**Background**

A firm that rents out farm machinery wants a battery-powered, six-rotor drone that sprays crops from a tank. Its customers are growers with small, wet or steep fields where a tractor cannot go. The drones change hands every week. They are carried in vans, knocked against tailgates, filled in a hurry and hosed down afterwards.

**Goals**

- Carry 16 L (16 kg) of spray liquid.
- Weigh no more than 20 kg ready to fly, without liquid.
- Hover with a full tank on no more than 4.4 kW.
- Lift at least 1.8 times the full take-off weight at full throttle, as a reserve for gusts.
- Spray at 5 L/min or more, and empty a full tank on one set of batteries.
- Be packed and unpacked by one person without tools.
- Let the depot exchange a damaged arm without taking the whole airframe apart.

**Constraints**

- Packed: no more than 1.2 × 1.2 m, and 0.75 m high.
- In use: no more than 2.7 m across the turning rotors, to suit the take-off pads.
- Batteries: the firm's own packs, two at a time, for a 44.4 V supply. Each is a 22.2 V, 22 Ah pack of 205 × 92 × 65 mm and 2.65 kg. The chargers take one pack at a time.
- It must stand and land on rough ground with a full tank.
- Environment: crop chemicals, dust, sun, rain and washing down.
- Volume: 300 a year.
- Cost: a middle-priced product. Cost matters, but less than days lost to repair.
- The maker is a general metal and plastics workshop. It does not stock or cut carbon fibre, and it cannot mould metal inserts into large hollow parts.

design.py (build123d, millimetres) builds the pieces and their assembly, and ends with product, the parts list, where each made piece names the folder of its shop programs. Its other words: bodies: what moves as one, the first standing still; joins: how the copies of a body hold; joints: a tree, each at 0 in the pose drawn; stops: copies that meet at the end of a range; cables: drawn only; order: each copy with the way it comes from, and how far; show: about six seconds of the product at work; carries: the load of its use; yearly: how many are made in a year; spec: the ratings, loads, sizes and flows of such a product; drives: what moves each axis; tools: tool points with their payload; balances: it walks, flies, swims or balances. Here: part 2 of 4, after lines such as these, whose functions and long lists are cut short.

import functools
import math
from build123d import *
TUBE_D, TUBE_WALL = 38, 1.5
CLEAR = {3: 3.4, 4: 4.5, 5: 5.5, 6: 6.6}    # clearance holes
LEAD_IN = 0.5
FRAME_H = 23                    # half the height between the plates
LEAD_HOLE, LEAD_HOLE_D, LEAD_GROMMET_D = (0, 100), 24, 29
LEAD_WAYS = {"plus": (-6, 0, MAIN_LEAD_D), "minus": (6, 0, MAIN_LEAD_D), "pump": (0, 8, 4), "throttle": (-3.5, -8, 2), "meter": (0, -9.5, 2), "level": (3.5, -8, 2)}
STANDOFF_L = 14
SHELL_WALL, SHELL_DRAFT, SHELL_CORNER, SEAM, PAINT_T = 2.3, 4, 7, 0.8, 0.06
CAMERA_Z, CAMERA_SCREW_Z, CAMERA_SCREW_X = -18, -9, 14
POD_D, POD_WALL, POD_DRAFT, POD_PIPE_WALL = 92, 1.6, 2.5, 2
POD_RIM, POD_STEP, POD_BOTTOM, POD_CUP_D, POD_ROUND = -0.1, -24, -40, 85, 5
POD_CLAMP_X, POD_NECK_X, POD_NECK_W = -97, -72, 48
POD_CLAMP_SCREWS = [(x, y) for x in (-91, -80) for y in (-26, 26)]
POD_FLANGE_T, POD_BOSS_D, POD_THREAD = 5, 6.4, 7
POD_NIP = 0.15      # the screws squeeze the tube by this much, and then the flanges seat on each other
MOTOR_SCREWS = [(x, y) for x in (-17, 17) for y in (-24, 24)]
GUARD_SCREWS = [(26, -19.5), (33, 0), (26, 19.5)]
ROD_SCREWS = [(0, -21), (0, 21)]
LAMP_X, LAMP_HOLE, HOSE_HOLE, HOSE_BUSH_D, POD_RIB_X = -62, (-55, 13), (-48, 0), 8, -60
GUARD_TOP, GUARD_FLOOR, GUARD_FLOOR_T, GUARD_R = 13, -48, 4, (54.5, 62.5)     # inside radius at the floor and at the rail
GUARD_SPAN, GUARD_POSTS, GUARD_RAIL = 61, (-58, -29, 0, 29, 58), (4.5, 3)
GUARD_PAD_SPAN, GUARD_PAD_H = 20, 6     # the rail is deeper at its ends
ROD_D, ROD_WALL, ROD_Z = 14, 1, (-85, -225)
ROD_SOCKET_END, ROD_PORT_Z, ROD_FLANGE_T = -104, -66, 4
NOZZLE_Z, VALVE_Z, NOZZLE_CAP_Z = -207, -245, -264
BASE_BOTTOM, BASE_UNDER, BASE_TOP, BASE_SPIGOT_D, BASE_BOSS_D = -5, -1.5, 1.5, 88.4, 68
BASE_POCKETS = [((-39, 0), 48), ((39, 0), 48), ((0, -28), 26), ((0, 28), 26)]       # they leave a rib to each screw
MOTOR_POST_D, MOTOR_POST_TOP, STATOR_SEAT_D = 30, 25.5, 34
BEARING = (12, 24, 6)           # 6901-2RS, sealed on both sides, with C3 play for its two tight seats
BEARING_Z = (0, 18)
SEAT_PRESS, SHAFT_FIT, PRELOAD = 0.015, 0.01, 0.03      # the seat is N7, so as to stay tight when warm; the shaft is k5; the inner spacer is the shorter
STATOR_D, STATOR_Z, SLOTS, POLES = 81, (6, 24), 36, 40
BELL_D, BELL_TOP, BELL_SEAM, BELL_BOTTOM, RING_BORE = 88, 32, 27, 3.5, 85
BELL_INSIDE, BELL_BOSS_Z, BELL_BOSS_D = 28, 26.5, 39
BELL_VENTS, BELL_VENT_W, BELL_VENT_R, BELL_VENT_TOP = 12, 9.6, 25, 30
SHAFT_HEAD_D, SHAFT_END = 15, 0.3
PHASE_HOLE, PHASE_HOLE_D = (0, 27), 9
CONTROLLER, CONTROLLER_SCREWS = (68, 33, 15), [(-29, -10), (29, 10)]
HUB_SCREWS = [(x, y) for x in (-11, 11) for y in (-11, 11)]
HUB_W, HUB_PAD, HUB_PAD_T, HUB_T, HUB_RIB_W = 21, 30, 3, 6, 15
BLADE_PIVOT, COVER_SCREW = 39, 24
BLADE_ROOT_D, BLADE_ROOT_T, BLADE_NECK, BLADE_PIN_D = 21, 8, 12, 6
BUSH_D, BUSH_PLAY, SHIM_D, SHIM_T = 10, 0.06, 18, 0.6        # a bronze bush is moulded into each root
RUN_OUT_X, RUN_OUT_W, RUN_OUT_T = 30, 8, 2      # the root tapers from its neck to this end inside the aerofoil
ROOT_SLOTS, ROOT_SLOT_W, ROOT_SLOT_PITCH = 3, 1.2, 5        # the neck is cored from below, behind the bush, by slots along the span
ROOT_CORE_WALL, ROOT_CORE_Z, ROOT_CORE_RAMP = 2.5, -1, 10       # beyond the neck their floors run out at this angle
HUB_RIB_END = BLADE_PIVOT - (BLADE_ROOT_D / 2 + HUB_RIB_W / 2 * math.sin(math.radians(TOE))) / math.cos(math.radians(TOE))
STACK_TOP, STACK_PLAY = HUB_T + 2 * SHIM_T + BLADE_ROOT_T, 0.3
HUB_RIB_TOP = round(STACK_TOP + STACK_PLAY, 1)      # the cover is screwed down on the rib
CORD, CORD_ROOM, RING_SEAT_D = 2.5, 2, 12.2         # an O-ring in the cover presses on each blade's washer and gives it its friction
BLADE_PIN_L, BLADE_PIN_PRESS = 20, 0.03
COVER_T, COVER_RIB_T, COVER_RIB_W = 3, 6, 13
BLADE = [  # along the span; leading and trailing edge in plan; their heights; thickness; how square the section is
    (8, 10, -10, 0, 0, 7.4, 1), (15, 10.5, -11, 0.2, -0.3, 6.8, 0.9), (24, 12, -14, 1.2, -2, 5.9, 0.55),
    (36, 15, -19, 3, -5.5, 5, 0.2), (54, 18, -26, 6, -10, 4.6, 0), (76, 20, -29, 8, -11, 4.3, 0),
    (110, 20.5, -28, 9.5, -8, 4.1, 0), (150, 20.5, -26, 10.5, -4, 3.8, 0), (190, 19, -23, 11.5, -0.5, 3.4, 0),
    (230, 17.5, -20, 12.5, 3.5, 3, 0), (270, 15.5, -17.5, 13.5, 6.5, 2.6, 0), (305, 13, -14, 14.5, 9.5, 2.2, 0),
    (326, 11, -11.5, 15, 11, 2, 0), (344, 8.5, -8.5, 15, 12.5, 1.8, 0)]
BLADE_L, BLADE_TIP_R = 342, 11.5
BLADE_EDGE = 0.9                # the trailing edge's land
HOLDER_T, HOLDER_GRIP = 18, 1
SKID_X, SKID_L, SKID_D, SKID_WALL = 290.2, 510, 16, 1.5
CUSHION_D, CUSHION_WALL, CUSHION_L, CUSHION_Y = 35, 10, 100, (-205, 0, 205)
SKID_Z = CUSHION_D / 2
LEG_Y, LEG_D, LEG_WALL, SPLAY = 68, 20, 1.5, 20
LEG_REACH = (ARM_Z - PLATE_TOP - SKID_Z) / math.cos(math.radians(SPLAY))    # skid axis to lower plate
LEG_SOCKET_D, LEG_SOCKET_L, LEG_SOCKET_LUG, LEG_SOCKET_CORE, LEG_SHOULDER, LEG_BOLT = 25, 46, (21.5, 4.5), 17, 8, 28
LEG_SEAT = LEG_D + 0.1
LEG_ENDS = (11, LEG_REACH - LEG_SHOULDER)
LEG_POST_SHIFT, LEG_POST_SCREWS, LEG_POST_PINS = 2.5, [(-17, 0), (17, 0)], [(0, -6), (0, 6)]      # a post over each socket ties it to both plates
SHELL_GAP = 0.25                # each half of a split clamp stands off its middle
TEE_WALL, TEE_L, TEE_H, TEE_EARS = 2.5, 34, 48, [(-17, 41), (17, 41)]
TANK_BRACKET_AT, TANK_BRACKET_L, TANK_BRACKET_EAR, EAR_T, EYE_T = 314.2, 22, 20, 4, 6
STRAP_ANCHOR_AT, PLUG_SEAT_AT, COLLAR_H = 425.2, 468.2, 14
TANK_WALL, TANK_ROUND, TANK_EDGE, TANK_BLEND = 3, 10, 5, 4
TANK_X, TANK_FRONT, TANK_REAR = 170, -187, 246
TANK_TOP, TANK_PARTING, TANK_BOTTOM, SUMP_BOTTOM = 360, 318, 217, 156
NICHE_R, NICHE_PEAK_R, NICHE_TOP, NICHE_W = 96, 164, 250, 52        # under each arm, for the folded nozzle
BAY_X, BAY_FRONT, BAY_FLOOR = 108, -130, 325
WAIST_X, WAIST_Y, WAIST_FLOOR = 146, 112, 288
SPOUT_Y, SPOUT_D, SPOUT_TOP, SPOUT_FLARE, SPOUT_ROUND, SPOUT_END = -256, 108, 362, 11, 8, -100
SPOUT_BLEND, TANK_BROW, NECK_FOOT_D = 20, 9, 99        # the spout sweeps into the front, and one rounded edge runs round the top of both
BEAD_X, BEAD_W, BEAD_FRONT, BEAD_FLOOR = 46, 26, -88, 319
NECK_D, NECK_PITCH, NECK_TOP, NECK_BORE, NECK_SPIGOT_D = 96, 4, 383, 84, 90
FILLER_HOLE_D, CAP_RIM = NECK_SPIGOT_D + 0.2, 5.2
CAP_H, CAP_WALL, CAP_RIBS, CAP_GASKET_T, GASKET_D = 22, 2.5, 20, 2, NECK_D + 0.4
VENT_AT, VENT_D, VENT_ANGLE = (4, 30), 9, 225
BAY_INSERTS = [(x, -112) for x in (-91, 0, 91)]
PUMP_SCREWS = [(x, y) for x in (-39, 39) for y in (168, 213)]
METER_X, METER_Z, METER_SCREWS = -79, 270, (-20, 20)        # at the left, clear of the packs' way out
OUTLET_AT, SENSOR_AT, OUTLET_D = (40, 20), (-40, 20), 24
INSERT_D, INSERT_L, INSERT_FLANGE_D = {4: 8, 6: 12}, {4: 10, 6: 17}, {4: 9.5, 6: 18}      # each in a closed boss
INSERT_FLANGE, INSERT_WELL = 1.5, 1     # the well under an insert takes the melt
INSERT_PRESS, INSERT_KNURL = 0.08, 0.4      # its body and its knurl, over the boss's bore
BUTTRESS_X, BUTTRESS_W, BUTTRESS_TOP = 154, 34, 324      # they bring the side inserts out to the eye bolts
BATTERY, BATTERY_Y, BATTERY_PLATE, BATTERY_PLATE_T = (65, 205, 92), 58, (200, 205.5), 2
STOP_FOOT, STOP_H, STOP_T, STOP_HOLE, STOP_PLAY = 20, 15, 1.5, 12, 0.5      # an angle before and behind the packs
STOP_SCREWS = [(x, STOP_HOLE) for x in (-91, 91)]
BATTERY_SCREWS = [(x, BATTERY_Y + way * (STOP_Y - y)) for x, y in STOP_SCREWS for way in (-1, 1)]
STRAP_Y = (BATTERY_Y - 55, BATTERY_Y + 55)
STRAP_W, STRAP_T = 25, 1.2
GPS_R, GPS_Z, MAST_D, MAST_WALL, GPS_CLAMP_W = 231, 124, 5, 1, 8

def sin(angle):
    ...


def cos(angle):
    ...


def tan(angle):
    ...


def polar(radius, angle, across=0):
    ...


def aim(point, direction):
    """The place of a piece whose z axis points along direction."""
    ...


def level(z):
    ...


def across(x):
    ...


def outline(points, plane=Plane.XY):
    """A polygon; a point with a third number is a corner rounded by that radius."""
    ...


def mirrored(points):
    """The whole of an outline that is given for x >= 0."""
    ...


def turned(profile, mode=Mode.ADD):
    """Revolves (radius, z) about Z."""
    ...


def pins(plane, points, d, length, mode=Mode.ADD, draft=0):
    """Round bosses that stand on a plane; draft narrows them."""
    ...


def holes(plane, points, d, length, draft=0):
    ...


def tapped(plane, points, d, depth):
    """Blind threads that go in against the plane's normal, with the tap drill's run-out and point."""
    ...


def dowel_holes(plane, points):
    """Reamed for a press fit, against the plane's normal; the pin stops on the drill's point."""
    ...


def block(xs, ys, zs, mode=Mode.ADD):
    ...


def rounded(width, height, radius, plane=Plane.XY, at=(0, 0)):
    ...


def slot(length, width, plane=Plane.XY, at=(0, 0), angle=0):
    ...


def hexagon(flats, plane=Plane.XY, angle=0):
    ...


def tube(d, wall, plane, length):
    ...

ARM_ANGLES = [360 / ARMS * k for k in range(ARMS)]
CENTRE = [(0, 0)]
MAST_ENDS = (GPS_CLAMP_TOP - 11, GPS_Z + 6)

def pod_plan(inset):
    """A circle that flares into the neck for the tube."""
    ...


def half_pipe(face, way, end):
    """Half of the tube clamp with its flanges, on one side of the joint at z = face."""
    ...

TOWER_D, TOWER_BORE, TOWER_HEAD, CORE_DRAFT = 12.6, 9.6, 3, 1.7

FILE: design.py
POD_CAP_Z, POD_CAP_CLEAR, POD_CAP_END = POD_RIM + POD_NIP, POD_D / 2 + 0.3, -38


def make_pod_cap():
    with BuildPart() as cap:
        add(half_pipe(POD_CAP_Z, 1, -35))
        extrude(level(POD_CAP_Z) * pod_plan(0), POD_WALL)
        block((POD_CAP_END, POD_D), (-POD_D, POD_D), (0, POD_CAP_Z + POD_WALL), Mode.SUBTRACT)
        with BuildPart(mode=Mode.SUBTRACT):
            pins(across(POD_CLAMP_X - 1), CENTRE, TUBE_D, 70)
            holes(level(0), CENTRE, 2 * (POD_CAP_CLEAR + POD_WALL) + 0.4, 25, draft=-POD_DRAFT)
        holes(level(0), CENTRE, 2 * POD_CAP_CLEAR, 25, draft=-POD_DRAFT)
        holes(level(POD_CAP_Z), POD_CLAMP_SCREWS, CLEAR[3], POD_FLANGE_T, draft=-CORE_DRAFT)
    return cap.part


GUARD_ROOM = [(0, GUARD_FLOOR), (GUARD_R[0], GUARD_FLOOR), (GUARD_R[1], GUARD_TOP), (0, GUARD_TOP)]


def guard_radius(z):
    return GUARD_R[0] + (GUARD_R[1] - GUARD_R[0]) * (z - GUARD_FLOOR) / (GUARD_TOP - GUARD_FLOOR)


def sector(inner, outer, span, plane):
    return plane * Face.revolve(Edge.make_line((*polar(inner, -span), 0), (*polar(outer, -span), 0)), 2 * span, Axis.Z)


def make_guard():
    """A cage round the outer side of the motor: a rail on five posts, over a trussed floor."""
    bottom, (width, height) = GUARD_FLOOR - GUARD_FLOOR_T, GUARD_RAIL
    with BuildPart() as guard:
        extrude(sector(GUARD_R[1] - 1, GUARD_R[1] + width, GUARD_SPAN, level(GUARD_TOP)), height, dir=(0, 0, -1))
        for way in (1, -1):
            pad = sector(GUARD_R[1] - 1, GUARD_R[1] + width - 0.2, GUARD_PAD_SPAN / 2, level(GUARD_TOP - height))
            extrude(pad.rotate(Axis.Z, way * (GUARD_SPAN - GUARD_PAD_SPAN / 2 - 0.5)), GUARD_PAD_H - height, dir=(0, 0, -1))
        for angle in GUARD_POSTS:
            ends = [outline([polar(guard_radius(z) + r, angle, y) for r, y in ((-1, -2.9), (3.8, -1.4), (3.8, 1.4), (-1, 2.9))], level(z)) for z in (bottom, GUARD_TOP - 1)]
            loft(ends, ruled=True)
        turned(GUARD_ROOM, Mode.SUBTRACT)
        with BuildSketch() as floor:
            add(sector(GUARD_R[0] - 5, GUARD_R[0], GUARD_SPAN, Plane.XY))
            add(sector(27, 37, 47, Plane.XY))
            for post, root in ((58, 44), (29, 41), (29, 16), (0, 13)):
                for way in (1, -1):
                    a, b = Vector(polar(GUARD_R[0] - 2.5, way * post)), Vector(polar(34, way * root))
                    add(slot((a - b).length + 3.5, 3.5, at=(a + b) / 2, angle=math.degrees(math.atan2((a - b).Y, (a - b).X))))
        extrude(level(bottom) * floor.face(), GUARD_FLOOR_T, dir=(0, 0, 1))
        holes(level(bottom), GUARD_SCREWS, 3.2, GUARD_FLOOR_T)
    return guard.part


ROD_FLANGE_Z, ROD_SEAT = POD_BOTTOM, ROD_D + 0.2
ROD_FLANGE = (52, 23)
ROD_PORT_X = -11


def rod_socket_moulding():
    under = ROD_FLANGE_Z - ROD_FLANGE_T
    with BuildPart() as socket:
        extrude(slot(*ROD_FLANGE, level(ROD_FLANGE_Z), angle=90), -ROD_FLANGE_T)
        pins(level(under), CENTRE, 20.4, ROD_SOCKET_END - under, draft=1)
        extrude(outline([(0, -5.5), (ROD_PORT_X - 0.4, -5.5, 1), (ROD_PORT_X - 0.4, 5.5, 1), (0, 5.5)], level(under)), ROD_PORT_Z - 6 - under, taper=0.9)
        holes(level(ROD_FLANGE_Z), CENTRE, 15, ROD_PORT_Z + 8 - ROD_FLANGE_Z, draft=1)
        holes(level(ROD_SOCKET_END), CENTRE, ROD_SEAT + 0.4, ROD_Z[0] - ROD_SOCKET_END, draft=0.6)
        holes(level(ROD_Z[0]), CENTRE, ROD_D - 2 * ROD_WALL, ROD_PORT_Z + 5.5 - ROD_Z[0], draft=1)
        holes(level(under), ROD_SCREWS, 3.2, ROD_FLANGE_T)
    return socket.part


def make_rod_socket():
    """Hollow from above down to a floor; under it the liquid enters from the side and runs down the rod."""
    with BuildPart() as socket:
        add(rod_socket_moulding())
        holes(across(-4), [(0, ROD_PORT_Z)], 6, -10)
    return socket.part


def make_drop_rod():
    with BuildPart() as rod:
        tube(ROD_D, ROD_WALL, level(ROD_Z[1]), ROD_Z[0] - ROD_Z[1])
    return rod.part


# ================================================================ Motor

CIRCLIP_D, CIRCLIP_T, CIRCLIP_GROOVE, POST_LIP_D = 25.2, 1.2, 1.3, 21
MOTOR_POST_PROFILE = [(POD_D / 2, BASE_TOP), (STATOR_SEAT_D / 2, BASE_TOP), (STATOR_SEAT_D / 2, STATOR_Z[0]), (MOTOR_POST_D / 2 - 0.02, STATOR_Z[0]),
                      (MOTOR_POST_D / 2 - 0.02, MOTOR_POST_TOP - LEAD_IN), (MOTOR_POST_D / 2 - LEAD_IN, MOTOR_POST_TOP)]
BASE_FLANGE_Z, BEARING_SEAT = POD_RIM, BEARING[1] - SEAT_PRESS
BASE_UNDERSIDE = [(BASE_BOSS_D / 2, BASE_BOTTOM), (BASE_BOSS_D / 2, BASE_UNDER), (BASE_SPIGOT_D / 2 - 0.3, BASE_UNDER), (BASE_SPIGOT_D / 2, BASE_UNDER + 0.3), (BASE_SPIGOT_D / 2, BASE_FLANGE_Z)]


def make_motor_base():
    seat, lip = BEARING_SEAT / 2, BEARING_Z[1] + BEARING[2]
    with BuildPart() as base:
        turned([(seat + LEAD_IN, BASE_BOTTOM), *BASE_UNDERSIDE, (POD_D / 2, BASE_FLANGE_Z), *MOTOR_POST_PROFILE,
                (POST_LIP_D / 2, MOTOR_POST_TOP), (POST_LIP_D / 2, lip), (seat, lip), (seat, BASE_BOTTOM + LEAD_IN)])
        for centre, d in BASE_POCKETS:
            holes(level(BASE_BOTTOM), [centre], d, BASE_UNDER - BASE_BOTTOM)
        holes(level(BEARING_Z[0]), CENTRE, CIRCLIP_D, -CIRCLIP_GROOVE)
        holes(level(BASE_BOTTOM), MOTOR_SCREWS, 4, BASE_TOP - BASE_BOTTOM)
        holes(level(BASE_UNDER), [PHASE_HOLE], PHASE_HOLE_D, BASE_TOP - BASE_UNDER)
    return base.part


BELL_HUB_D, SPACER_L = 15.6, BEARING_Z[1] - BEARING_Z[0] - BEARING[2]
OUTER_SPACER, INNER_SPACER = (21, BEARING[1] - 0.1), (BEARING[0] + 0.1, BELL_HUB_D)     # bore, outside


def make_bearing_spacer():
    return make_ring(*OUTER_SPACER, SPACER_L)


def make_shaft_spacer():
    """A little shorter than the outer spacer: the thrust screw draws the inner rings onto it and so preloads the bearings."""
    return make_ring(*INNER_SPACER, SPACER_L - PRELOAD)


BELL_SPIGOT_D, BELL_SPIGOT_Z, BELL_CHAMFER = RING_BORE - 0.06, STATOR_Z[1] + 0.5, 1.5
BELL_RIM_BORE, BELL_TOP_D = 81.5, 84


def make_bell_cap():
    """The vanes between its channels are a fan: air comes in under the flux ring, rises between the coils and leaves under the rim."""
    lip = BEARING_Z[1] + BEARING[2]
    with BuildPart() as cap:
        turned([(BEARING[0] / 2, lip), (BELL_HUB_D / 2, lip), (BELL_HUB_D / 2, BELL_BOSS_Z), (BELL_BOSS_D / 2, BELL_BOSS_Z), (BELL_BOSS_D / 2, BELL_INSIDE),
                (BELL_RIM_BORE / 2, BELL_INSIDE), (BELL_RIM_BORE / 2, BELL_SPIGOT_Z), (BELL_SPIGOT_D / 2 - 0.2, BELL_SPIGOT_Z), (BELL_SPIGOT_D / 2, BELL_SPIGOT_Z + 0.2),
                (BELL_SPIGOT_D / 2, BELL_SEAM), (BELL_D / 2, BELL_SEAM),
                (BELL_D / 2, BELL_TOP - BELL_CHAMFER), (BELL_TOP_D / 2, BELL_TOP), (BEARING[0] / 2, BELL_TOP)])
        channel = slot(BELL_D / 2 + BELL_VENT_W, BELL_VENT_W, level(BELL_VENT_TOP), (BELL_VENT_R + BELL_D / 4, 0))
        extrude([channel.rotate(Axis.Z, 360 / BELL_VENTS * k) for k in range(BELL_VENTS)], lip - BELL_VENT_TOP, mode=Mode.SUBTRACT)
        holes(level(BELL_BOSS_Z), HUB_SCREWS, 3, BELL_TOP - BELL_BOSS_Z)
    return cap.part


def make_flux_ring():
    with BuildPart() as ring:
        tube(BELL_D, (BELL_D - RING_BORE) / 2, level(BELL_BOTTOM), BELL_SEAM - BELL_BOTTOM)
    return ring.part


SHAFT_HEAD_T, SHAFT_PRESS_D, SHAFT_D, SHAFT_THREAD = 1.5, BEARING[0] + 0.04, BEARING[0] + SHAFT_FIT, 11
SHAFT_HOLLOW = (8, 16)      # bore and depth, from the head
SHAFT_PROFILE = [(SHAFT_D / 2 - LEAD_IN, SHAFT_END), (SHAFT_D / 2, SHAFT_END + LEAD_IN), (SHAFT_D / 2, BELL_SPIGOT_Z), (SHAFT_PRESS_D / 2, BELL_SPIGOT_Z + 1),
                 (SHAFT_PRESS_D / 2, BELL_TOP), (SHAFT_HEAD_D / 2 - 0.02, BELL_TOP), (SHAFT_HEAD_D / 2 - 0.02, BELL_TOP + SHAFT_HEAD_T)]


def make_motor_shaft():
    """Its head bears on the bell and centres the hub; it is pressed through the bell."""
    with BuildPart() as shaft:
        turned([(0, SHAFT_END), *SHAFT_PROFILE, (0, BELL_TOP + SHAFT_HEAD_T)])
        tapped(Plane((0, 0, SHAFT_END), z_dir=(0, 0, -1)), CENTRE, 5, SHAFT_THREAD)
        bore, depth = SHAFT_HOLLOW
        top = BELL_TOP + SHAFT_HEAD_T
        turned([(0, top), (bore / 2, top), (bore / 2, top - depth), (0, top - depth - bore / 2 / tan(70))], Mode.SUBTRACT)
    return shaft.part


# ================================================================ Propeller

BLADE_PIVOTS, COVER_SCREWS = [(0, BLADE_PIVOT), (0, -BLADE_PIVOT)], [(0, COVER_SCREW), (0, -COVER_SCREW)]
HUB_L, HUB_RECESS = 2 * BLADE_PIVOT + HUB_W, SHAFT_HEAD_T + 0.5


def hub_rib():
    return outline(mirrored([(HUB_RIB_W / 2, -HUB_RIB_END), (HUB_RIB_W / 2, HUB_RIB_END)]))


def hub_bar(middle):
    """A bar with round ends, of this width between the four screws."""
    side, pad = HUB_W / 2, HUB_PAD / 2
    with BuildSketch() as bar:
        add(outline(mirrored([(side, -BLADE_PIVOT), (side, -pad - 6, 6), (middle / 2, -pad + 1, 6), (middle / 2, pad - 1, 6), (side, pad + 6, 6), (side, BLADE_PIVOT)])))
        with Locations(*BLADE_PIVOTS):
            Circle(side)
    return bar.face()


def make_hub():
    """A bar on a square pad. The ends of its rib stop the blades."""
    with BuildPart() as hub:
        extrude(hub_bar(HUB_PAD), HUB_PAD_T)
        extrude(hub_bar(HUB_RIB_W), HUB_T)
        extrude(hub_rib(), HUB_RIB_TOP)
        holes(Plane.XY, CENTRE, SHAFT_HEAD_D, HUB_RECESS)
        holes(Plane.XY, HUB_SCREWS, CLEAR[3], HUB_PAD_T)
        holes(Plane.XY, BLADE_PIVOTS, BLADE_PIN_D - BLADE_PIN_PRESS, HUB_T)
        holes(Plane.XY, COVER_SCREWS, 4, HUB_RIB_TOP)
    return hub.part


PIN_SEAT_D, PIN_SEAT_DEPTH, RING_SEAT_DEPTH = BLADE_PIN_D + 0.1, 4.9, CORD_ROOM - STACK_PLAY


def cover_rib():
    return slot(2 * BLADE_PIVOT + COVER_RIB_W, COVER_RIB_W, angle=90)


def make_hub_cover():
    with BuildPart() as cover:
        extrude(hub_bar(HUB_RIB_W), COVER_T)
        extrude(cover_rib(), COVER_RIB_T)
        holes(Plane.XY, COVER_SCREWS, CLEAR[4], COVER_RIB_T)
        holes(Plane.XY, BLADE_PIVOTS, PIN_SEAT_D, PIN_SEAT_DEPTH)
        holes(Plane.XY, BLADE_PIVOTS, RING_SEAT_D, RING_SEAT_DEPTH)
    return cover.part


def blade_point(row, u, side, hand):
    """A point of a section, u from the leading edge (0) to the trailing edge (1), on its back (1), its face (-1) or its camber line (0)."""
    x, lead, trail, lead_z, trail_z, thickness, square = row
    foil = 2.6 * math.sqrt(u) * (1 - u)
    half = (thickness - BLADE_EDGE * u ** 0.5) / 2 * ((1 - square) * foil + square * (1 - abs(2 * u - 1) ** 4) ** 0.5) + BLADE_EDGE / 2 * u ** 0.5
    camber = 0.035 * (lead - trail) * 4 * u * (1 - u) * (1 - square)
    return Vector(x, hand * (lead + (trail - lead) * u), lead_z + (trail_z - lead_z) * u + camber + side * half)


CHORD = [0, 0.02, 0.08, 0.2, 0.35, 0.5, 0.65, 0.8, 0.92, 1]


def blade_section(row, hand):
    points = [blade_point(row, u, 1, hand) for u in CHORD[::-1]] + [blade_point(row, u, -1, hand) for u in CHORD[1:]]
    steps = [-math.sqrt(u) for u in CHORD[::-1]] + [math.sqrt(u) for u in CHORD[1:]]
    return Wire([Edge.make_spline(points, parameters=steps), Edge.make_line(points[-1], points[0])])


def even(rows, count):
    """Rows at even steps of their first number, on curves that pass through the given ones and never overshoot them."""
    rates = [[(v - u) / (b[0] - a[0]) for u, v in zip(a, b)] for a, b in zip(rows, rows[1:])]
    slopes = [rates[0], *([2 * p * q / (p + q) if p * q > 0 else 0 for p, q in zip(a, b)] for a, b in zip(rates, rates[1:])), rates[-1]]
    result = []
    for i in range(count):
        x = rows[0][0] + (rows[-1][0] - rows[0][0]) * i / (count - 1)
        k = max(j for j, row in enumerate(rows[:-1]) if row[0] <= x)
        h = rows[k + 1][0] - rows[k][0]
        t = (x - rows[k][0]) / h
        result.append([(1 + 2 * t) * (1 - t) ** 2 * a + t * (1 - t) ** 2 * h * p + t * t * (3 - 2 * t) * b + t * t * (t - 1) * h * q
                       for a, b, p, q in zip(rows[k], rows[k + 1], slopes[k], slopes[k + 1])])
    return result


BLADE_ROWS = even(BLADE, 31)


def root_taper(start, size, end_size):
    """The root in plan or from the side: parallel up to its neck, then running out."""
    side = [(start, size / 2), (BLADE_NECK, size / 2), (RUN_OUT_X, end_size / 2)]
    return outline([*side, *((x, -y) for x, y in side[::-1])])


def root_core():
    """The slots in the root's underside. The ribs between them carry the blade's pull."""
    with BuildPart() as part:
        with BuildSketch(level(ROOT_CORE_Z)) as slots:
            with GridLocations(0, ROOT_SLOT_PITCH, 1, ROOT_SLOTS):
                Rectangle(RUN_OUT_X, ROOT_SLOT_W, align=(Align.MIN, Align.CENTER))
            Circle(BUSH_D / 2 + ROOT_CORE_WALL, mode=Mode.SUBTRACT)
            fillet(slots.vertices(), 0.45)
        extrude(amount=-BLADE_ROOT_T / 2, taper=-2)
        split(bisect_by=Plane(Pos(BLADE_NECK, 0, ROOT_CORE_Z) * Rot(0, ROOT_CORE_RAMP, 0)), keep=Keep.BOTTOM)
    return part.part


@functools.cache
def blade(hand):
    """Spans along +x from its pivot; hand 1 turns anticlockwise."""
    half = BLADE_ROOT_D / 2
    with BuildPart() as part:
        with BuildSketch():
            Circle(half)
            add(root_taper(0, BLADE_ROOT_D, RUN_OUT_W))
        extrude(amount=BLADE_ROOT_T / 2, both=True, taper=2)
        extrude(Plane.XZ * root_taper(-BLADE_ROOT_D, BLADE_ROOT_T, RUN_OUT_T), BLADE_ROOT_D, both=True, mode=Mode.INTERSECT)
        add(Solid.make_loft([blade_section(row, hand) for row in BLADE_ROWS]))
        with BuildSketch(level(-20)):
            with Locations((BLADE_L, 0)):
                Rectangle(2 * BLADE_TIP_R, 60)
            with Locations((BLADE_L - BLADE_TIP_R, 0)):
                Circle(BLADE_TIP_R, mode=Mode.SUBTRACT)
        extrude(amount=50, mode=Mode.SUBTRACT)
        holes(level(-BLADE_ROOT_T / 2), CENTRE, BUSH_D, BLADE_ROOT_T)
        add(root_core(), mode=Mode.SUBTRACT)
    return part.part


def make_blade_ccw():
    return blade(1)


def make_blade_cw():
    return blade(-1)


HOLDER_OUTLINE = [(16.5, -9), (24, -27, 3), (42, -27, 5), (53, 22, 10), (53, 56, 10), (49, 79, 4), (18, 75, 30)]
HOLDER_SLOTS, HOLDER_NOTCHES = [(way * 23, 54) for way in (1, -1)], (-2, 44, 90, 136, 182)

def holder_section():
    with BuildSketch() as section:
        add(outline(mirrored(HOLDER_OUTLINE)))
        Circle(TUBE_D / 2 - HOLDER_GRIP, mode=Mode.SUBTRACT)
        add([slot(24, 10, at=polar(TUBE_D / 2, angle), angle=angle) for angle in HOLDER_NOTCHES], mode=Mode.SUBTRACT)
        add([rounded(39, 14, 3, at=at) for at in HOLDER_SLOTS], mode=Mode.SUBTRACT)
    return section.face()


def make_blade_holder():
    """Foam that takes the two blade tips; its fingers grip the tube and fold over the sleeve."""
    with BuildPart() as holder:
        extrude(holder_section(), HOLDER_T, dir=(0, 0, 1))
    return holder.part


# ================================================================ Landing gear
# A leg's pieces have z up the leg from the skid's axis, y along the skid and x outward.

def make_leg():
    with BuildPart() as leg:
        tube(LEG_D, LEG_WALL, level(LEG_ENDS[0]), LEG_ENDS[1] - LEG_ENDS[0])
        holes(Plane.XZ.offset(-LEG_D), [(0, LEG_REACH - LEG_BOLT)], 4.2, 2 * LEG_D)
    return leg.part


def make_skid():
    with BuildPart() as skid:
        tube(SKID_D, SKID_WALL, Plane.XZ.offset(-SKID_L / 2), SKID_L)
        holes(across(-SKID_D), [(-LEG_Y, 0), (LEG_Y, 0)], CLEAR[3], 2 * SKID_D)
    return skid.part


def make_cushion():
    with BuildPart() as cushion:
        tube(CUSHION_D, CUSHION_WALL, Plane.XZ.offset(-CUSHION_L / 2), CUSHION_L)
    return cushion.part


def leg_socket_section():
    """A ring with a flat before and behind for the cross bolt, and a lug inboard and outboard for the screws that take the splayed leg's moment."""
    half, (lug, side) = LEG_SOCKET_D / 2, LEG_SOCKET_LUG
    return outline(mirrored([(side, -half, 3), (half, -side, 2), (lug, -side, 3), (lug, side, 3), (half, side, 2), (side, half, 3)]))


SOCKET_MITRE = Plane((0, 0, 0), x_dir=(cos(SPLAY), 0, -sin(SPLAY)), z_dir=(sin(SPLAY), 0, cos(SPLAY)))
SOCKET_SCREWS, SOCKET_THREAD = [(LEG_POST_SHIFT + x, y) for x, y in LEG_POST_SCREWS], 10
LEG_SOCKET_BORE = [(LEG_SEAT / 2 + LEAD_IN, -LEG_SOCKET_L), (LEG_SEAT / 2, LEAD_IN - LEG_SOCKET_L), (LEG_SEAT / 2, -LEG_SHOULDER), (LEG_SOCKET_CORE / 2, -LEG_SHOULDER)]


def make_leg_socket():
    """The leg is bonded in a bored seat and stands on its shoulder; the cross bolt lies on its neutral axis."""
    with BuildPart() as socket:
        extrude(level(-LEG_SOCKET_L) * leg_socket_section(), LEG_SOCKET_L + 10, dir=(0, 0, 1))
        turned([(0, -LEG_SOCKET_L), *LEG_SOCKET_BORE, (LEG_SOCKET_CORE / 2, 10), (0, 10)], Mode.SUBTRACT)
        split(bisect_by=SOCKET_MITRE, keep=Keep.BOTTOM)
        tapped(SOCKET_MITRE, SOCKET_SCREWS, 4, SOCKET_THREAD)
        holes(Plane.XZ.offset(-LEG_D), [(0, -LEG_BOLT)], 4.2, 2 * LEG_D)
    return socket.part


def leg_post_section():
    """A cross of webs, with an eye for each screw and a bead for each dowel."""
    with BuildSketch() as section:
        Rectangle(2 * LEG_POST_SCREWS[1][0], 2.2)
        Rectangle(2.2, 2 * LEG_POST_PINS[1][1])
        with Locations(*LEG_POST_PINS):
            Circle(2.8)
        with Locations(*LEG_POST_SCREWS):
            Circle(4.2)
            Circle(CLEAR[4] / 2, mode=Mode.SUBTRACT)
    return section.face()


def make_leg_post():
    with BuildPart() as post:
        extrude(leg_post_section(), 2 * FRAME_H, dir=(0, 0, 1))
        dowel_holes(Plane((0, 0, 0), x_dir=(1, 0, 0), z_dir=(0, 0, -1)), LEG_POST_PINS)
    return post.part


def drafted_end(point, outward):
    """Trims a clamp half, which is drawn along +z, to a face with draft."""
    split(bisect_by=Plane(point, z_dir=(-outward[0] * cos(2), -outward[1] * cos(2), -sin(2))))


TEE_BOSS_TOP = SKID_D / 2 + TEE_WALL + 1.5


def tee_bore(end):
    """The leg's seat, and the hollow under its shoulder."""
    seat, hollow = LEG_D / 2, LEG_D / 2 - 1.2
    return outline([(0, 4.5), (hollow, 5), (hollow, LEG_ENDS[0] - 0.05), (seat, LEG_ENDS[0]), (seat, end), (0, end)])


def make_tee_half():
    """Two alike clamp a leg to its skid. It lies open side down: x along the skid, y up the leg."""
    with BuildPart() as tee:
        pins(across(-TEE_L), CENTRE, SKID_D + 2 * TEE_WALL, 2 * TEE_L)
        pins(Plane.XZ, CENTRE, LEG_D + 2 * TEE_WALL, -TEE_H - 2)
        extrude(slot(2 * TEE_EARS[1][0] + 10, 10, level(SHELL_GAP), (0, TEE_EARS[1][1])), EAR_T, taper=2)
        split(bisect_by=level(SHELL_GAP))
        with BuildPart(mode=Mode.INTERSECT):
            extrude(outline(mirrored([(TEE_L / 2, -20), (TEE_L / 2, 15), (30, 15), (30, TEE_H)]), level(SHELL_GAP)), 15, taper=2)
        holes(Plane((0, 0, TEE_BOSS_TOP), z_dir=(0, 0, 1)), CENTRE, 10, 3)
        pins(level(SKID_D / 2), CENTRE, 8.4, TEE_BOSS_TOP - SKID_D / 2, draft=2)
        holes(across(-TEE_L), CENTRE, SKID_D, 2 * TEE_L)
        revolve(tee_bore(TEE_H + 1), Axis.Y, mode=Mode.SUBTRACT)
        holes(Plane.XY, [*TEE_EARS, (0, 0)], CLEAR[3], 15)
    return tee.part


BRACKET_EARS = [(-TANK_BRACKET_EAR, 0), (TANK_BRACKET_EAR, 0)]
EAR_TOPS = (EYE_T / 2 + EAR_T, SHELL_GAP + EAR_T + 1)


def bracket_ear(way, z):
    end = way * (TANK_BRACKET_EAR + 6)
    return outline([(0, -8), (end, -6, 5), (end, 6, 5), (0, 8)], level(z))


def make_bracket_half():
    """Two alike clamp a leg and, at their inner ears, the tank's eye bolt. It lies open side down, y along the leg."""
    with BuildPart() as half:
        pins(Plane.XZ.offset(-TANK_BRACKET_L), CENTRE, LEG_D + 6, 2 * TANK_BRACKET_L)
        extrude(bracket_ear(1, SHELL_GAP), EAR_T + 1, taper=2)
        extrude(bracket_ear(-1, EYE_T / 2), EAR_T, taper=2)
        with BuildPart():
            extrude(bracket_ear(-1, 0), EYE_T / 2)
            split(bisect_by=across(-LEG_D / 2 - 3.1))
        split(bisect_by=level(SHELL_GAP))
        for way in (1, -1):
            drafted_end((0, way * TANK_BRACKET_L / 2, 0), (0, way))
        holes(Plane.XZ.offset(-TANK_BRACKET_L), CENTRE, LEG_D, 2 * TANK_BRACKET_L)
        holes(Plane.XY, BRACKET_EARS, CLEAR[5], 15)
    return half.part


COLLAR_EAR = 17


def leg_collar():
    """A slit collar for a leg, with its screw along x behind the leg."""
    pins(level(-COLLAR_H / 2), CENTRE, LEG_D + 6, COLLAR_H)
    block((-5, 5), (0, COLLAR_EAR + 4), (-COLLAR_H / 2, COLLAR_H / 2))
    holes(level(-COLLAR_H), CENTRE, LEG_D + 0.1, 2 * COLLAR_H)
    block((-0.75, 0.75), (0, COLLAR_EAR + 4), (-COLLAR_H, COLLAR_H), Mode.SUBTRACT)
    holes(across(-5), [(COLLAR_EAR, 0)], CLEAR[3], 10)


ANCHOR_BAR_X = -28


def make_strap_anchor():
    """A collar with an eye for the strap; the eye's bar stands upright on the splayed leg."""
    upright = Plane((0, 0, 0), x_dir=(cos(SPLAY), 0, -sin(SPLAY)), z_dir=(0, -1, 0))
    with BuildPart() as anchor:
        extrude(outline([(-9, -7), (-16, -STRAP_W / 2 - 6, 4), (ANCHOR_BAR_X - 2.5, -STRAP_W / 2 - 6, 3), (ANCHOR_BAR_X - 2.5, STRAP_W / 2 + 6, 3), (-21, STRAP_W / 2 + 6, 4), (-9, 3)], upright), 2.5, both=True)
        extrude(rounded(4, STRAP_W + 2, 1.5, upright, (ANCHOR_BAR_X + 4.5, 0)), 3, both=True, mode=Mode.SUBTRACT)
        leg_collar()
    return anchor.part


POWER_SOCKET, POWER_SOCKET_X, POWER_PINS = (36, 18, 28), -33, (-8.5, 8.5)


def make_plug_seat():
    """A collar with a pocket for one pack's socket"""
    with BuildPart() as seat:
        extrude(rounded(POWER_SOCKET[0] + 8, POWER_SOCKET[1] + 5, 2, level(-COLLAR_H / 2), (POWER_SOCKET_X + 1, 0)), COLLAR_H)
        extrude(rounded(POWER_SOCKET[0] + 0.3, POWER_SOCKET[1] + 0.3, 2, level(-COLLAR_H / 2), (POWER_SOCKET_X, 0)), COLLAR_H, mode=Mode.SUBTRACT)
        leg_collar()
    return seat.part


# ================================================================ Tank

def faceted(faces, inset, radius):
    """The solid behind faces (point, outward direction), which are mirrored in x, less inset all over and with rounded edges."""
    with BuildPart() as solid:
        Box(1200, 1200, 1200)
        for (x, y, z), (i, j, k) in faces:
            for side in (1, -1) if i else (1,):
                split(bisect_by=Plane((side * x, y, z), z_dir=(side * i, j, k)).offset(-inset - radius), keep=Keep.BOTTOM)
        offset(amount=radius, kind=Kind.ARC)
    return solid.part


TANK_DRAFT = 0.03
TANK_OVERHEAD = TANK_TOP + 55       # body and spout are blended above their top, and then cut level
TANK_SIDES = [((TANK_X, 0), (1, 0)), ((0, TANK_FRONT), (0, -1)), ((0, TANK_REAR), (0, 1)), ((TANK_X, -140), (0.74, -0.67)), ((TANK_X, 188), (0.74, 0.67))]
TANK_BODY = [*(((x, y, TANK_PARTING), (i, j, way * TANK_DRAFT)) for (x, y), (i, j) in TANK_SIDES for way in (1, -1)),
             ((0, 0, TANK_OVERHEAD), (0, 0, 1)), ((0, 0, TANK_BOTTOM), (0, 0, -1)), ((106, 0, TANK_BOTTOM), (0.72, 0, -0.69)),
             ((TANK_X, 0, 337), (0.88, 0, 0.47)), ((0, TANK_FRONT, 327), (0, -0.8, 0.6))]
TANK_SUMP = [((0, 0, SUMP_BOTTOM), (0, 0, -1)), ((0, 0, TANK_BOTTOM + 45), (0, 0, 1)), ((128, 0, TANK_BOTTOM), (1, 0, -0.12)), ((0, 98, TANK_BOTTOM), (0, 1, -0.08)),
             ((0, -148, TANK_BOTTOM), (0, -1, -0.25)), ((*polar(138, -60), TANK_BOTTOM), (0.5, -0.87, -0.12)), ((*polar(138, 60), TANK_BOTTOM), (0.5, 0.87, -0.12))]
TANK_BAY = [((0, 0, BAY_FLOOR), (0, 0, -1)), ((0, 0, 450), (0, 0, 1)), ((BAY_X, 0, BAY_FLOOR), (1, 0, -0.1)), ((0, BAY_FRONT, BAY_FLOOR), (0, -1, -0.15)), ((0, 300, 0), (0, 1, 0))]
TANK_WAIST = [((0, 0, WAIST_FLOOR), (0, 0, -1)), ((0, 0, 450), (0, 0, 1)), ((0, WAIST_Y, WAIST_FLOOR), (0, 1, -0.1)), ((0, -WAIST_Y, WAIST_FLOOR), (0, -1, -0.1)), ((50, 0, 0), (1, 0, 0))]
TANK_BEAD = [((0, 0, BEAD_FLOOR), (0, 0, -1)), ((0, 0, 350), (0, 0, 1)), ((BEAD_W / 2 - 3, 0, BEAD_FLOOR), (1, 0, -0.6)), ((0, BEAD_FRONT, BEAD_FLOOR), (0, -1, -0.6)), ((0, 300, 0), (0, 1, 0))]
TANK_NICHE = [((0, 0, NICHE_TOP), (0, 0, 1)), ((0, 0, 50), (0, 0, -1)), ((0, NICHE_R, TANK_BOTTOM), (0, -1, 0.05)), ((0, NICHE_R, TANK_BOTTOM + 4), (0, -0.6, 0.8)),
              ((0, NICHE_PEAK_R, NICHE_TOP), (0, 1, 1)), ((NICHE_W / 2, NICHE_R, TANK_BOTTOM), (1, 0.1, 0.05))]
TANK_BUTTRESS = [((0, 20, 0), (0, 1, 0)), ((0, -6, 0), (0, -1, 0)), ((0, 0, WAIST_FLOOR - 14), (0, 0, -1)), ((0, 20, BUTTRESS_TOP), (0, 0.8, 0.6)), ((BUTTRESS_W / 2, 20, 0), (0.8, 0.6, 0))]
BUTTRESSES = [Pos(side * (BUTTRESS_X - 20), y) * Rot(0, 0, -side * 90) for side in (1, -1) for y in (-LEG_Y, LEG_Y)]
SPOUT_CHIN = Plane((0, SPOUT_Y - SPOUT_D / 2, 338), x_dir=(1, 0, 0), z_dir=(0, -sin(40), -cos(40)))


def spout_form(inset):
    """A round-ended nose that flares toward the tank, and whose underside slopes back into it."""
    core, back = SPOUT_D / 2 - SPOUT_ROUND, SPOUT_END - SPOUT_ROUND - SPOUT_Y
    x, y = polar(core, -SPOUT_FLARE)
    foot, top = TANK_BOTTOM + 25, SPOUT_TOP + 15
    with BuildPart() as spout:
        with BuildSketch(level(foot)):
            with Locations((0, SPOUT_Y)):
                Circle(core)
                add(outline(mirrored([(x, y), (x + (back - y) * tan(SPOUT_FLARE), back)])))
        extrude(amount=top - foot)
        split(bisect_by=SPOUT_CHIN.offset(-SPOUT_ROUND), keep=Keep.BOTTOM)
        offset(amount=SPOUT_ROUND - inset, kind=Kind.ARC)
    return spout.part


@functools.cache
def tank_form(inset):
    """The tank as a solid, less inset all over: a body on a sump, with a bay for the packs, steps with buttresses for the legs, a spout, and niches for the nozzles."""
    with BuildPart() as form:
        add(faceted(TANK_BODY, inset, TANK_ROUND - inset))
        add(spout_form(inset))
        fillet(form.edges(Select.NEW), SPOUT_BLEND + inset)
        split(bisect_by=level(TANK_TOP - inset), keep=Keep.BOTTOM)
        fillet(form.faces().sort_by(Axis.Z)[-1].edges(), TANK_BROW - inset)
        pins(level(SPOUT_TOP - inset), [(0, SPOUT_Y)], NECK_FOOT_D - 2 * inset, -TANK_BROW, draft=-3)
        add(faceted(TANK_SUMP, inset, TANK_ROUND - inset))
        fillet(form.edges(Select.NEW), TANK_BLEND + inset)
        add(faceted(TANK_BAY, -inset, TANK_ROUND + inset), mode=Mode.SUBTRACT)
        fillet(form.edges(Select.NEW), TANK_EDGE - inset)
        add([Pos(side * BEAD_X, 0) * faceted(TANK_BEAD, -inset, 5 + inset) for side in (1, -1)], mode=Mode.SUBTRACT)
        fillet(form.edges(Select.NEW), TANK_BLEND - inset)
        add([Pos(side * (WAIST_X + 50), 0) * faceted(TANK_WAIST, -inset, 6 + inset) for side in (1, -1)], mode=Mode.SUBTRACT)
        fillet(form.edges(Select.NEW), TANK_EDGE - inset)
        add([place * faceted(TANK_BUTTRESS, inset, 6 - inset) for place in BUTTRESSES])
        add([Rot(0, 0, angle - 90) * faceted(TANK_NICHE, -inset, 6 + inset) for angle in ARM_ANGLES], mode=Mode.SUBTRACT)
        fillet(form.edges(Select.NEW), TANK_BLEND - inset)
    return form.part


EYE_X = SKID_X - TANK_BRACKET_AT * sin(SPLAY) - TANK_BRACKET_EAR * cos(SPLAY)
EYE_Z = SKID_Z + TANK_BRACKET_AT * cos(SPLAY) - TANK_BRACKET_EAR * sin(SPLAY)
REAR_LEAN = Vector(0, 1, -TANK_DRAFT).normalized()
REAR_WALL = Plane((METER_X, TANK_REAR - (TANK_PARTING - METER_Z) * TANK_DRAFT, METER_Z), x_dir=(1, 0, 0), z_dir=REAR_LEAN)
SIDE_INSERTS = [aim((side * BUTTRESS_X, y, EYE_Z), (side, 0, 0)) for side in (1, -1) for y in (-LEG_Y, LEG_Y)]
SMALL_INSERTS = [*(Pos(x, y, BAY_FLOOR) for x, y in BATTERY_SCREWS + BAY_INSERTS), *(aim((x, y, TANK_BOTTOM), (0, 0, -1)) for x, y in PUMP_SCREWS),
                 *(REAR_WALL.location * Pos(x, 0) for x in METER_SCREWS)]
INSERTS = [*((place, 6) for place in SIDE_INSERTS), *((place, 4) for place in SMALL_INSERTS)]
TANK_HOLES = [aim((*at, SUMP_BOTTOM), (0, 0, -1)) for at in (OUTLET_AT, SENSOR_AT)]


def insert_room(d, inset):
    """The mould's pin for an insert, and inset more all round: the powder melts over it into a closed boss."""
    radius, depth = INSERT_D[d] / 2 + inset, INSERT_L[d] + INSERT_WELL + inset
    return Solid.revolve(outline([(0, 0), (radius, 0), (radius, -depth, inset) if inset else (radius, -depth), (0, -depth)], Plane.XZ), 360, Axis.Z)


def tank_skin(inset):
    with BuildPart() as skin:
        add(tank_form(inset))
        add([place * insert_room(d, inset) for place, d in INSERTS], mode=Mode.SUBTRACT)
    return skin.part


def make_tank():
    with BuildPart() as tank:
        add(tank_skin(0))
        add(tank_skin(TANK_WALL), mode=Mode.SUBTRACT)
        holes(level(SPOUT_TOP), [(0, SPOUT_Y)], FILLER_HOLE_D, -TANK_WALL - 1)
        for place in TANK_HOLES:
            holes(Plane(place), CENTRE, OUTLET_D, -TANK_WALL - 1)
    return tank.part


NECK_H, NECK_CHAMFER = NECK_TOP - SPOUT_TOP, 2.5


def make_filler_neck():
    """Threaded outside, and spin-welded into the tank's nose"""
    with BuildPart() as neck:
        turned([(NECK_BORE / 2, -TANK_WALL), (NECK_SPIGOT_D / 2, -TANK_WALL), (NECK_SPIGOT_D / 2, 0), (NECK_D / 2, 0), (NECK_D / 2, NECK_H - NECK_CHAMFER),
                (NECK_D / 2 - NECK_CHAMFER, NECK_H), (NECK_BORE / 2, NECK_H)])
    return neck.part


CAP_Z = NECK_TOP + CAP_GASKET_T + CAP_WALL - CAP_H - 0.3        # the gasket is squeezed 0.3


CAP_SKIRT, CAP_D, CAP_ROUND, CAP_FLOOR = NECK_D + 7, NECK_D + 2 * CAP_RIM, 3, CAP_H - CAP_WALL
CAP_CROWN_D, CAP_CROWN, CAP_THREAD, CAP_RELIEF_D = 89, CAP_H + 0.6, 13, NECK_D + 0.2
FLUTE_Z, FLUTE_D, FLUTE_SPAN = (2.5, 18), 4.8, 2.5      # the flutes between the ribs: from, to; width of their ends; half their angle


def make_filler_cap():
    """Open below, with a thread in its skirt and ribs for the hand. The gasket lies in the thread's relief."""
    with BuildPart() as cap:
        turned([(NECK_D / 2, 0), (CAP_D / 2, 0), (CAP_D / 2, FLUTE_Z[1]), (CAP_SKIRT / 2, FLUTE_Z[1]), (CAP_SKIRT / 2, CAP_H, CAP_ROUND), (CAP_CROWN_D / 2 + 1, CAP_H),
                (CAP_CROWN_D / 2, CAP_CROWN), (0, CAP_CROWN), (0, CAP_FLOOR), (CAP_RELIEF_D / 2, CAP_FLOOR), (CAP_RELIEF_D / 2, CAP_THREAD), (NECK_D / 2, CAP_THREAD)])
        with BuildSketch(level(FLUTE_Z[0])):
            with PolarLocations(0, CAP_RIBS):
                SlotArc(Edge.make_circle((CAP_SKIRT + FLUTE_D) / 2, start_angle=-FLUTE_SPAN, end_angle=FLUTE_SPAN), FLUTE_D)
        extrude(amount=FLUTE_Z[1] - FLUTE_Z[0], mode=Mode.SUBTRACT)
        holes(level(CAP_FLOOR), [VENT_AT], VENT_D, 4)
    return cap.part


def make_cap_gasket():
    with BuildPart() as gasket:
        tube(GASKET_D, (GASKET_D - NECK_BORE) / 2, Plane.XY, CAP_GASKET_T)
    return gasket.part


STOP_Z = BAY_FLOOR + INSERT_FLANGE
BATTERY_PLATE_Z = STOP_Z + STOP_T
STRAP_X = BATTERY[0] + 0.5
STRAP_SLOTS = [(way * (STRAP_X + 2), y) for way in (1, -1) for y in STRAP_Y]
PLATE_VENTS = [(x, BATTERY_Y) for x in (-82, -47, -18, 18, 47, 82)]


def make_battery_plate():
    with BuildPart() as plate:
        extrude(rounded(*BATTERY_PLATE, 4, at=(0, BATTERY_Y)), BATTERY_PLATE_T)
        extrude([slot(STRAP_W + 7, 6, at=at, angle=90) for at in STRAP_SLOTS], BATTERY_PLATE_T, mode=Mode.SUBTRACT)
        extrude([slot(76 if abs(at[0]) > STRAP_X else 164, 17, at=at, angle=90) for at in PLATE_VENTS], BATTERY_PLATE_T, mode=Mode.SUBTRACT)
        holes(Plane.XY, BATTERY_SCREWS, CLEAR[4], BATTERY_PLATE_T)
    return plate.part


def make_pack_stop():
    """Its foot is screwed down under the battery plate. A pack is lifted over the rear one."""
    with BuildPart() as stop:
        extrude(outline([(0, 0), (STOP_FOOT, 0), (STOP_FOOT, STOP_T), (STOP_T, STOP_T), (STOP_T, STOP_H), (0, STOP_H)], Plane.YZ), BATTERY_PLATE[0] / 2, both=True)
        holes(Plane.XY, STOP_SCREWS, CLEAR[4], STOP_T)
    return stop.part


GUIDE_EYE, GUIDE_BORE, GUIDE_W, GUIDE_FOOT = (14, 24), 15, 10, 2


def make_hose_guide():
    """An eye that keeps the feed hose and the tank's leads beside the packs"""
    x, z = GUIDE_EYE
    with BuildPart() as guide:
        block((-5, x + 3), (-GUIDE_W / 2, GUIDE_W / 2), (0, GUIDE_FOOT))
        block((x - 3, x + 3), (-GUIDE_W / 2, GUIDE_W / 2), (0, z))
        pins(Plane.XZ.offset(-GUIDE_W / 2), [GUIDE_EYE], GUIDE_BORE + 4, GUIDE_W)
        holes(Plane.XZ.offset(-GUIDE_W / 2), [GUIDE_EYE], GUIDE_BORE, GUIDE_W)
        holes(Plane.XY, CENTRE, CLEAR[4], GUIDE_FOOT)
    return guide.part


# ================================================================ Standard parts

KEY = {3: 2, 4: 2.5, 5: 3, 6: 4}


def make_button_screw(d, length):
    """ISO 7380"""
    head, height = 1.9 * d, 0.55 * d
    with BuildPart() as screw:
        turned([(0, -length), (0.38 * d, -length), (d / 2, -length + 0.12 * d), (d / 2, 0), (head / 2, 0), (head / 2, 0.15 * height), (0.42 * head, 0.55 * height), (0.22 * head, height), (0, height)])
        extrude(hexagon(KEY[d], level(height)), -0.6 * height, mode=Mode.SUBTRACT)
    return screw.part


def make_cap_screw(d, length):
    """ISO 4762"""
    head = 1.5 * d + 1
    with BuildPart() as screw:
        turned([(0, -length), (0.38 * d, -length), (d / 2, -length + 0.12 * d), (d / 2, 0), (head / 2, 0), (head / 2, 0.9 * d), (0.45 * head, d), (0, d)])
        extrude(hexagon(KEY[d + 1], level(d)), -0.55 * d, mode=Mode.SUBTRACT)
    return screw.part


def make_set_screw():
    with BuildPart() as screw:
        turned([(0, -16), (1.55, -16), (2, -15.5), (2, 0), (0, 0)])
        extrude(hexagon(2), -2.5, mode=Mode.SUBTRACT)
    return screw.part


def make_lock_nut(d):
    """ISO 10511"""
    flats, height = {3: (5.5, 4), 4: (7, 5), 5: (8, 6.2)}[d]
    with BuildPart() as nut:
        extrude(hexagon(flats), height - 1.6)
        pins(Plane.XY, CENTRE, 0.92 * flats, height)
        holes(Plane.XY, CENTRE, d, height)
    return nut.part


def make_thin_nut():
    with BuildPart() as nut:
        extrude(hexagon(10), 3)
        holes(Plane.XY, CENTRE, 6, 3)
    return nut.part


def make_ring(bore, outside, height):
    """Washers, spacers and bearing rings"""
    with BuildPart() as ring:
        tube(outside, (outside - bore) / 2, Plane.XY, height)
    return ring.part


def make_dowel(d, length):
    """ISO 2338"""
    with BuildPart() as pin:
        pins(Plane.XY, CENTRE, d, length)
        chamfer(pin.edges().filter_by(GeomType.CIRCLE), 0.1 * d)
    return pin.part


def make_blade_bush():
    return make_ring(BLADE_PIN_D + BUSH_PLAY, BUSH_D, BLADE_ROOT_T)


def make_blade_ring():
    with BuildPart() as ring:
        Torus((BLADE_PIN_D + CORD) / 2, CORD / 2)
    return ring.part


def make_circlip():
    """DIN 472, 24 x 1.2"""
    with BuildPart() as clip:
        tube(CIRCLIP_D, 2.4, Plane.XY, CIRCLIP_T)
        block((0, CIRCLIP_D), (-2.5, 2.5), (0, CIRCLIP_T), Mode.SUBTRACT)
    return clip.part


def make_standoff():
    with BuildPart() as standoff:
        extrude(hexagon(5.5), -STANDOFF_L)
        pins(Plane.XY, CENTRE, 3, 8)
        holes(level(-STANDOFF_L), CENTRE, 3, 7)
    return standoff.part


def make_insert(d):
    """A blind insert with a flange, set hot into its boss over its whole length. The knurl, which melts into the wall, is left off"""
    with BuildPart() as insert:
        pins(Plane.XY, CENTRE, INSERT_D[d] + INSERT_PRESS, -INSERT_L[d])
        pins(Plane.XY, CENTRE, INSERT_FLANGE_D[d], INSERT_FLANGE)
        holes(level(INSERT_FLANGE), CENTRE, d, -INSERT_L[d])
    return insert.part


def make_eye_bolt():
    """Its shank points to -z from the middle of the eye."""
    with BuildPart() as bolt:
        pins(Plane.XZ.offset(-EYE_T / 2), CENTRE, 12, EYE_T)
        pins(Plane.XY, CENTRE, 5.9, -8)
        pins(level(-8), CENTRE, 6, -15)
        holes(Plane.XZ.offset(-EYE_T / 2), CENTRE, 5.2, EYE_T)
    return bolt.part


def make_grommet(bore, neck, outside, groove, lip):
    with BuildPart() as grommet:
        half = groove / 2
        turned([(bore / 2, -half - lip), (outside / 2, -half - lip, lip * 0.6), (outside / 2, -half), (neck / 2, -half), (neck / 2, half), (outside / 2, half), (outside / 2, half + lip, lip * 0.6), (bore / 2, half + lip)])
    return grommet.part


def make_hose_bush():
    """A top-hat grommet; its flange lies on z = 0."""
    with BuildPart() as bush:
        turned([(3, -4), (HOSE_BUSH_D / 2 - 0.4, -4), (HOSE_BUSH_D / 2, -3), (HOSE_BUSH_D / 2, 0), (5.5, 0), (5.5, 1.2, 0.8), (3, 1.2)])
    return bush.part


def make_lead_seal():
    """A blind grommet, larger than its hole in the shell, with a tight hole for each lead."""
    with BuildPart() as seal:
        add(make_grommet(LEAD_HOLE_D, LEAD_GROMMET_D + 1.6, LEAD_GROMMET_D + 6, SHELL_WALL, 2))
        pins(level(-SHELL_WALL / 2 - 2), CENTRE, LEAD_HOLE_D + 1, SHELL_WALL + 4)
        for x, y, d in LEAD_WAYS.values():
            holes(level(-5), [(x, y)], d, 10)
    return seal.part


# ================================================================ Bought units

def make_stator():
    """A laminated core with a coil on each of its 36 teeth."""
    bottom, top = STATOR_Z
    with BuildPart() as stator:
        tube(48, (48 - MOTOR_POST_D) / 2, level(bottom), top - bottom)
        with PolarLocations(0, SLOTS):
            with Locations((31, 0, (bottom + top) / 2)):
                Box(15, 3.9, top - bottom + 6)
            with Locations((STATOR_D / 2 - 1.1, 0, (bottom + top) / 2)):
                Box(2, 5.4, top - bottom)
    return stator.part


def make_magnets():
    """Forty magnets in their cage."""
    bottom, top = STATOR_Z
    with BuildPart() as magnets:
        tube(RING_BORE - 0.06, 1.55, level(bottom), top - bottom)
        with PolarLocations(STATOR_D / 2 + 0.5, POLES):
            with Locations((0, 0, (bottom + top) / 2)):
                Box(1.6, 1, top - bottom, mode=Mode.SUBTRACT)
    return magnets.part


def make_controller():
    """Potted on a metal back, which lies on the pod's floor with heat paste; two capacitors lie on top."""
    length, width, height = CONTROLLER
    with BuildPart() as controller:
        extrude(rounded(length, width, 9), 3)
        extrude(rounded(length - 18, width - 1, 2, level(3)), height - 3)
        pins(Plane.YZ.offset(-14), [(y, height + 5) for y in (-7, 7)], 12.5, 28)
        holes(Plane.XY, CONTROLLER_SCREWS, CLEAR[3], 3)
    return controller.part


def make_arm_lamp():
    with BuildPart() as lamp:
        extrude(rounded(19, 40, 5), -10, taper=6)
        fillet(lamp.faces().sort_by(Axis.Z)[0].edges(), 2.5)
    return lamp.part


def make_push_fitting():
    """M6 to 6 mm hose; it points along +z from its seat."""
    with BuildPart() as fitting:
        pins(Plane.XY, CENTRE, 6, -4.5)
        extrude(hexagon(10), 6)
        pins(level(6), CENTRE, 10, 10)
        pins(level(16), CENTRE, 11.5, 2.5)
        holes(level(-4.5), CENTRE, 3.5, 23)
        holes(level(6), CENTRE, 6, 13)
    return fitting.part


def make_nozzle_body():
    """A socket for the rod, and a diaphragm valve at its side that shuts when the pump stops."""
    valve = Plane((0, 0, VALVE_Z), z_dir=(-1, 0, 0))
    with BuildPart() as body:
        turned([(0, NOZZLE_Z), (9, NOZZLE_Z), (9, ROD_Z[1] + 2), (11, ROD_Z[1] + 2), (11, ROD_Z[1] - 2), (7.5, ROD_Z[1] - 3), (7.5, NOZZLE_CAP_Z + 6), (10, NOZZLE_CAP_Z + 5),
                (10, NOZZLE_CAP_Z), (8, NOZZLE_CAP_Z), (8, NOZZLE_CAP_Z - 8), (0, NOZZLE_CAP_Z - 8)])
        pins(valve, CENTRE, 18, 14)
        pins(valve.offset(14), CENTRE, 27, 14)
        pins(valve.offset(15), [polar(13, 60 * k) for k in range(6)], 6, 12)
        pins(valve.offset(28), CENTRE, 15, 13, draft=4)
        holes(level(NOZZLE_Z), CENTRE, ROD_D + 0.1, ROD_Z[1] - NOZZLE_Z)
        holes(level(ROD_Z[1]), CENTRE, 5, NOZZLE_CAP_Z - 8 - ROD_Z[1])
    return body.part


def make_nozzle_cap():
    """A ribbed, winged bayonet cap with a flat-fan tip."""
    with BuildPart() as cap:
        turned([(8, 0), (14, 0, 1.5), (14, -9), (11, -15, 2), (5, -15), (5, -21), (3, -24), (0.6, -24), (0.6, -19), (2.5, -17), (2.5, -8), (8, -8)])
        for way in (1, -1):
            extrude(outline([(way * 12, -2), (way * 19, -5, 1), (way * 19, -15, 1), (way * 9, -13)], Plane.XZ), 1.3, both=True)
        pins(level(-1.5), [polar(13.6, 15 + 30 * k) for k in range(12)], 3, -7.5)
    return cap.part


def make_camera():
    """A wide-angle camera between two lamps. Its back is z = 0, and x points up."""
    with BuildPart() as camera:
        extrude(outline([(-13, -51, 8), (15, -51, 11), (15, 51, 11), (-13, 51, 8)]), 22)
        chamfer(camera.faces().sort_by(Axis.Z)[-1].edges(), 2)
        loft([rounded(14, 46, 2, at=(15, 0)), rounded(11, 42, 2, level(22.5), (12, 0))], ruled=True)
        extrude(rounded(15, 40, 3, level(22), (-3, 0)), -1.5, mode=Mode.SUBTRACT)
        pins(level(20), [(-3, 0)], 15, 9)
        holes(level(29), [(-3, 0)], 11, -1.5)
        holes(level(22), CAMERA_LAMPS, 14, -3)
        holes(Plane.XY, CAMERA_THREADS, 3, 7)
    return camera.part


CAMERA_LAMPS = [(0, y) for y in (-34, 34)]
CAMERA_THREADS = [((CAMERA_SCREW_Z - CAMERA_Z) / cos(SHELL_DRAFT), y) for y in (-CAMERA_SCREW_X, CAMERA_SCREW_X)]


def make_camera_lamp():
    with BuildPart() as lamp:
        turned([(0, 0), (7, 0), (7, 3.5), (5.5, 3.5), (3, 1.5), (2, 1.5), (1.5, 3), (0, 3.4)])
    return lamp.part


def make_aerial():
    """A whip on a swivel elbow. Its socket points along +z from the wall, and the whip hangs toward -x."""
    whip = Plane((0, 0, 29), z_dir=(-1, 0, 0))
    with BuildPart() as aerial:
        pins(Plane.XY, CENTRE, 6, -7)
        pins(Plane.XY, CENTRE, 10, 12)
        pins(level(12), CENTRE, 8.5, 17)
        pins(whip.offset(-6), CENTRE, 10, 30)
        pins(whip.offset(24), CENTRE, 9.5, 102, draft=0.9)
    return aerial.part


def make_gps():
    with BuildPart() as gps:
        turned([(0, 0), (27, 0, 4), (31.5, 6, 4), (28, 13, 4), (23, 14.5), (23, 13.7), (22, 13.7), (22, 14.6), (0, 15.4)])
        pins(Plane.XZ.offset(26), [(6, 4)], 6, 8)
        holes(Plane.XY, CENTRE, MAST_D + 0.1, MAST_ENDS[1] - GPS_Z)
    return gps.part


def make_module(length, width, height):
    """A cased electronic unit with a row of sockets at each end."""
    with BuildPart() as module:
        extrude(rounded(length, width, 4), height)
        chamfer(module.faces().sort_by(Axis.Z)[-1].edges(), 1.5)
        for way in (1, -1):
            block((way * (length / 2 - 5), way * length / 2), (6 - width / 2, width / 2 - 6), (3, height - 3.5), Mode.SUBTRACT)
    return module.part


def xt60_plan(play):
    return outline([(-8 + play, -4 + play), (5.5, -4 + play), (8 - play, -1.5), (8 - play, 1.5), (5.5, 4 - play), (-8 + play, 4 - play)])
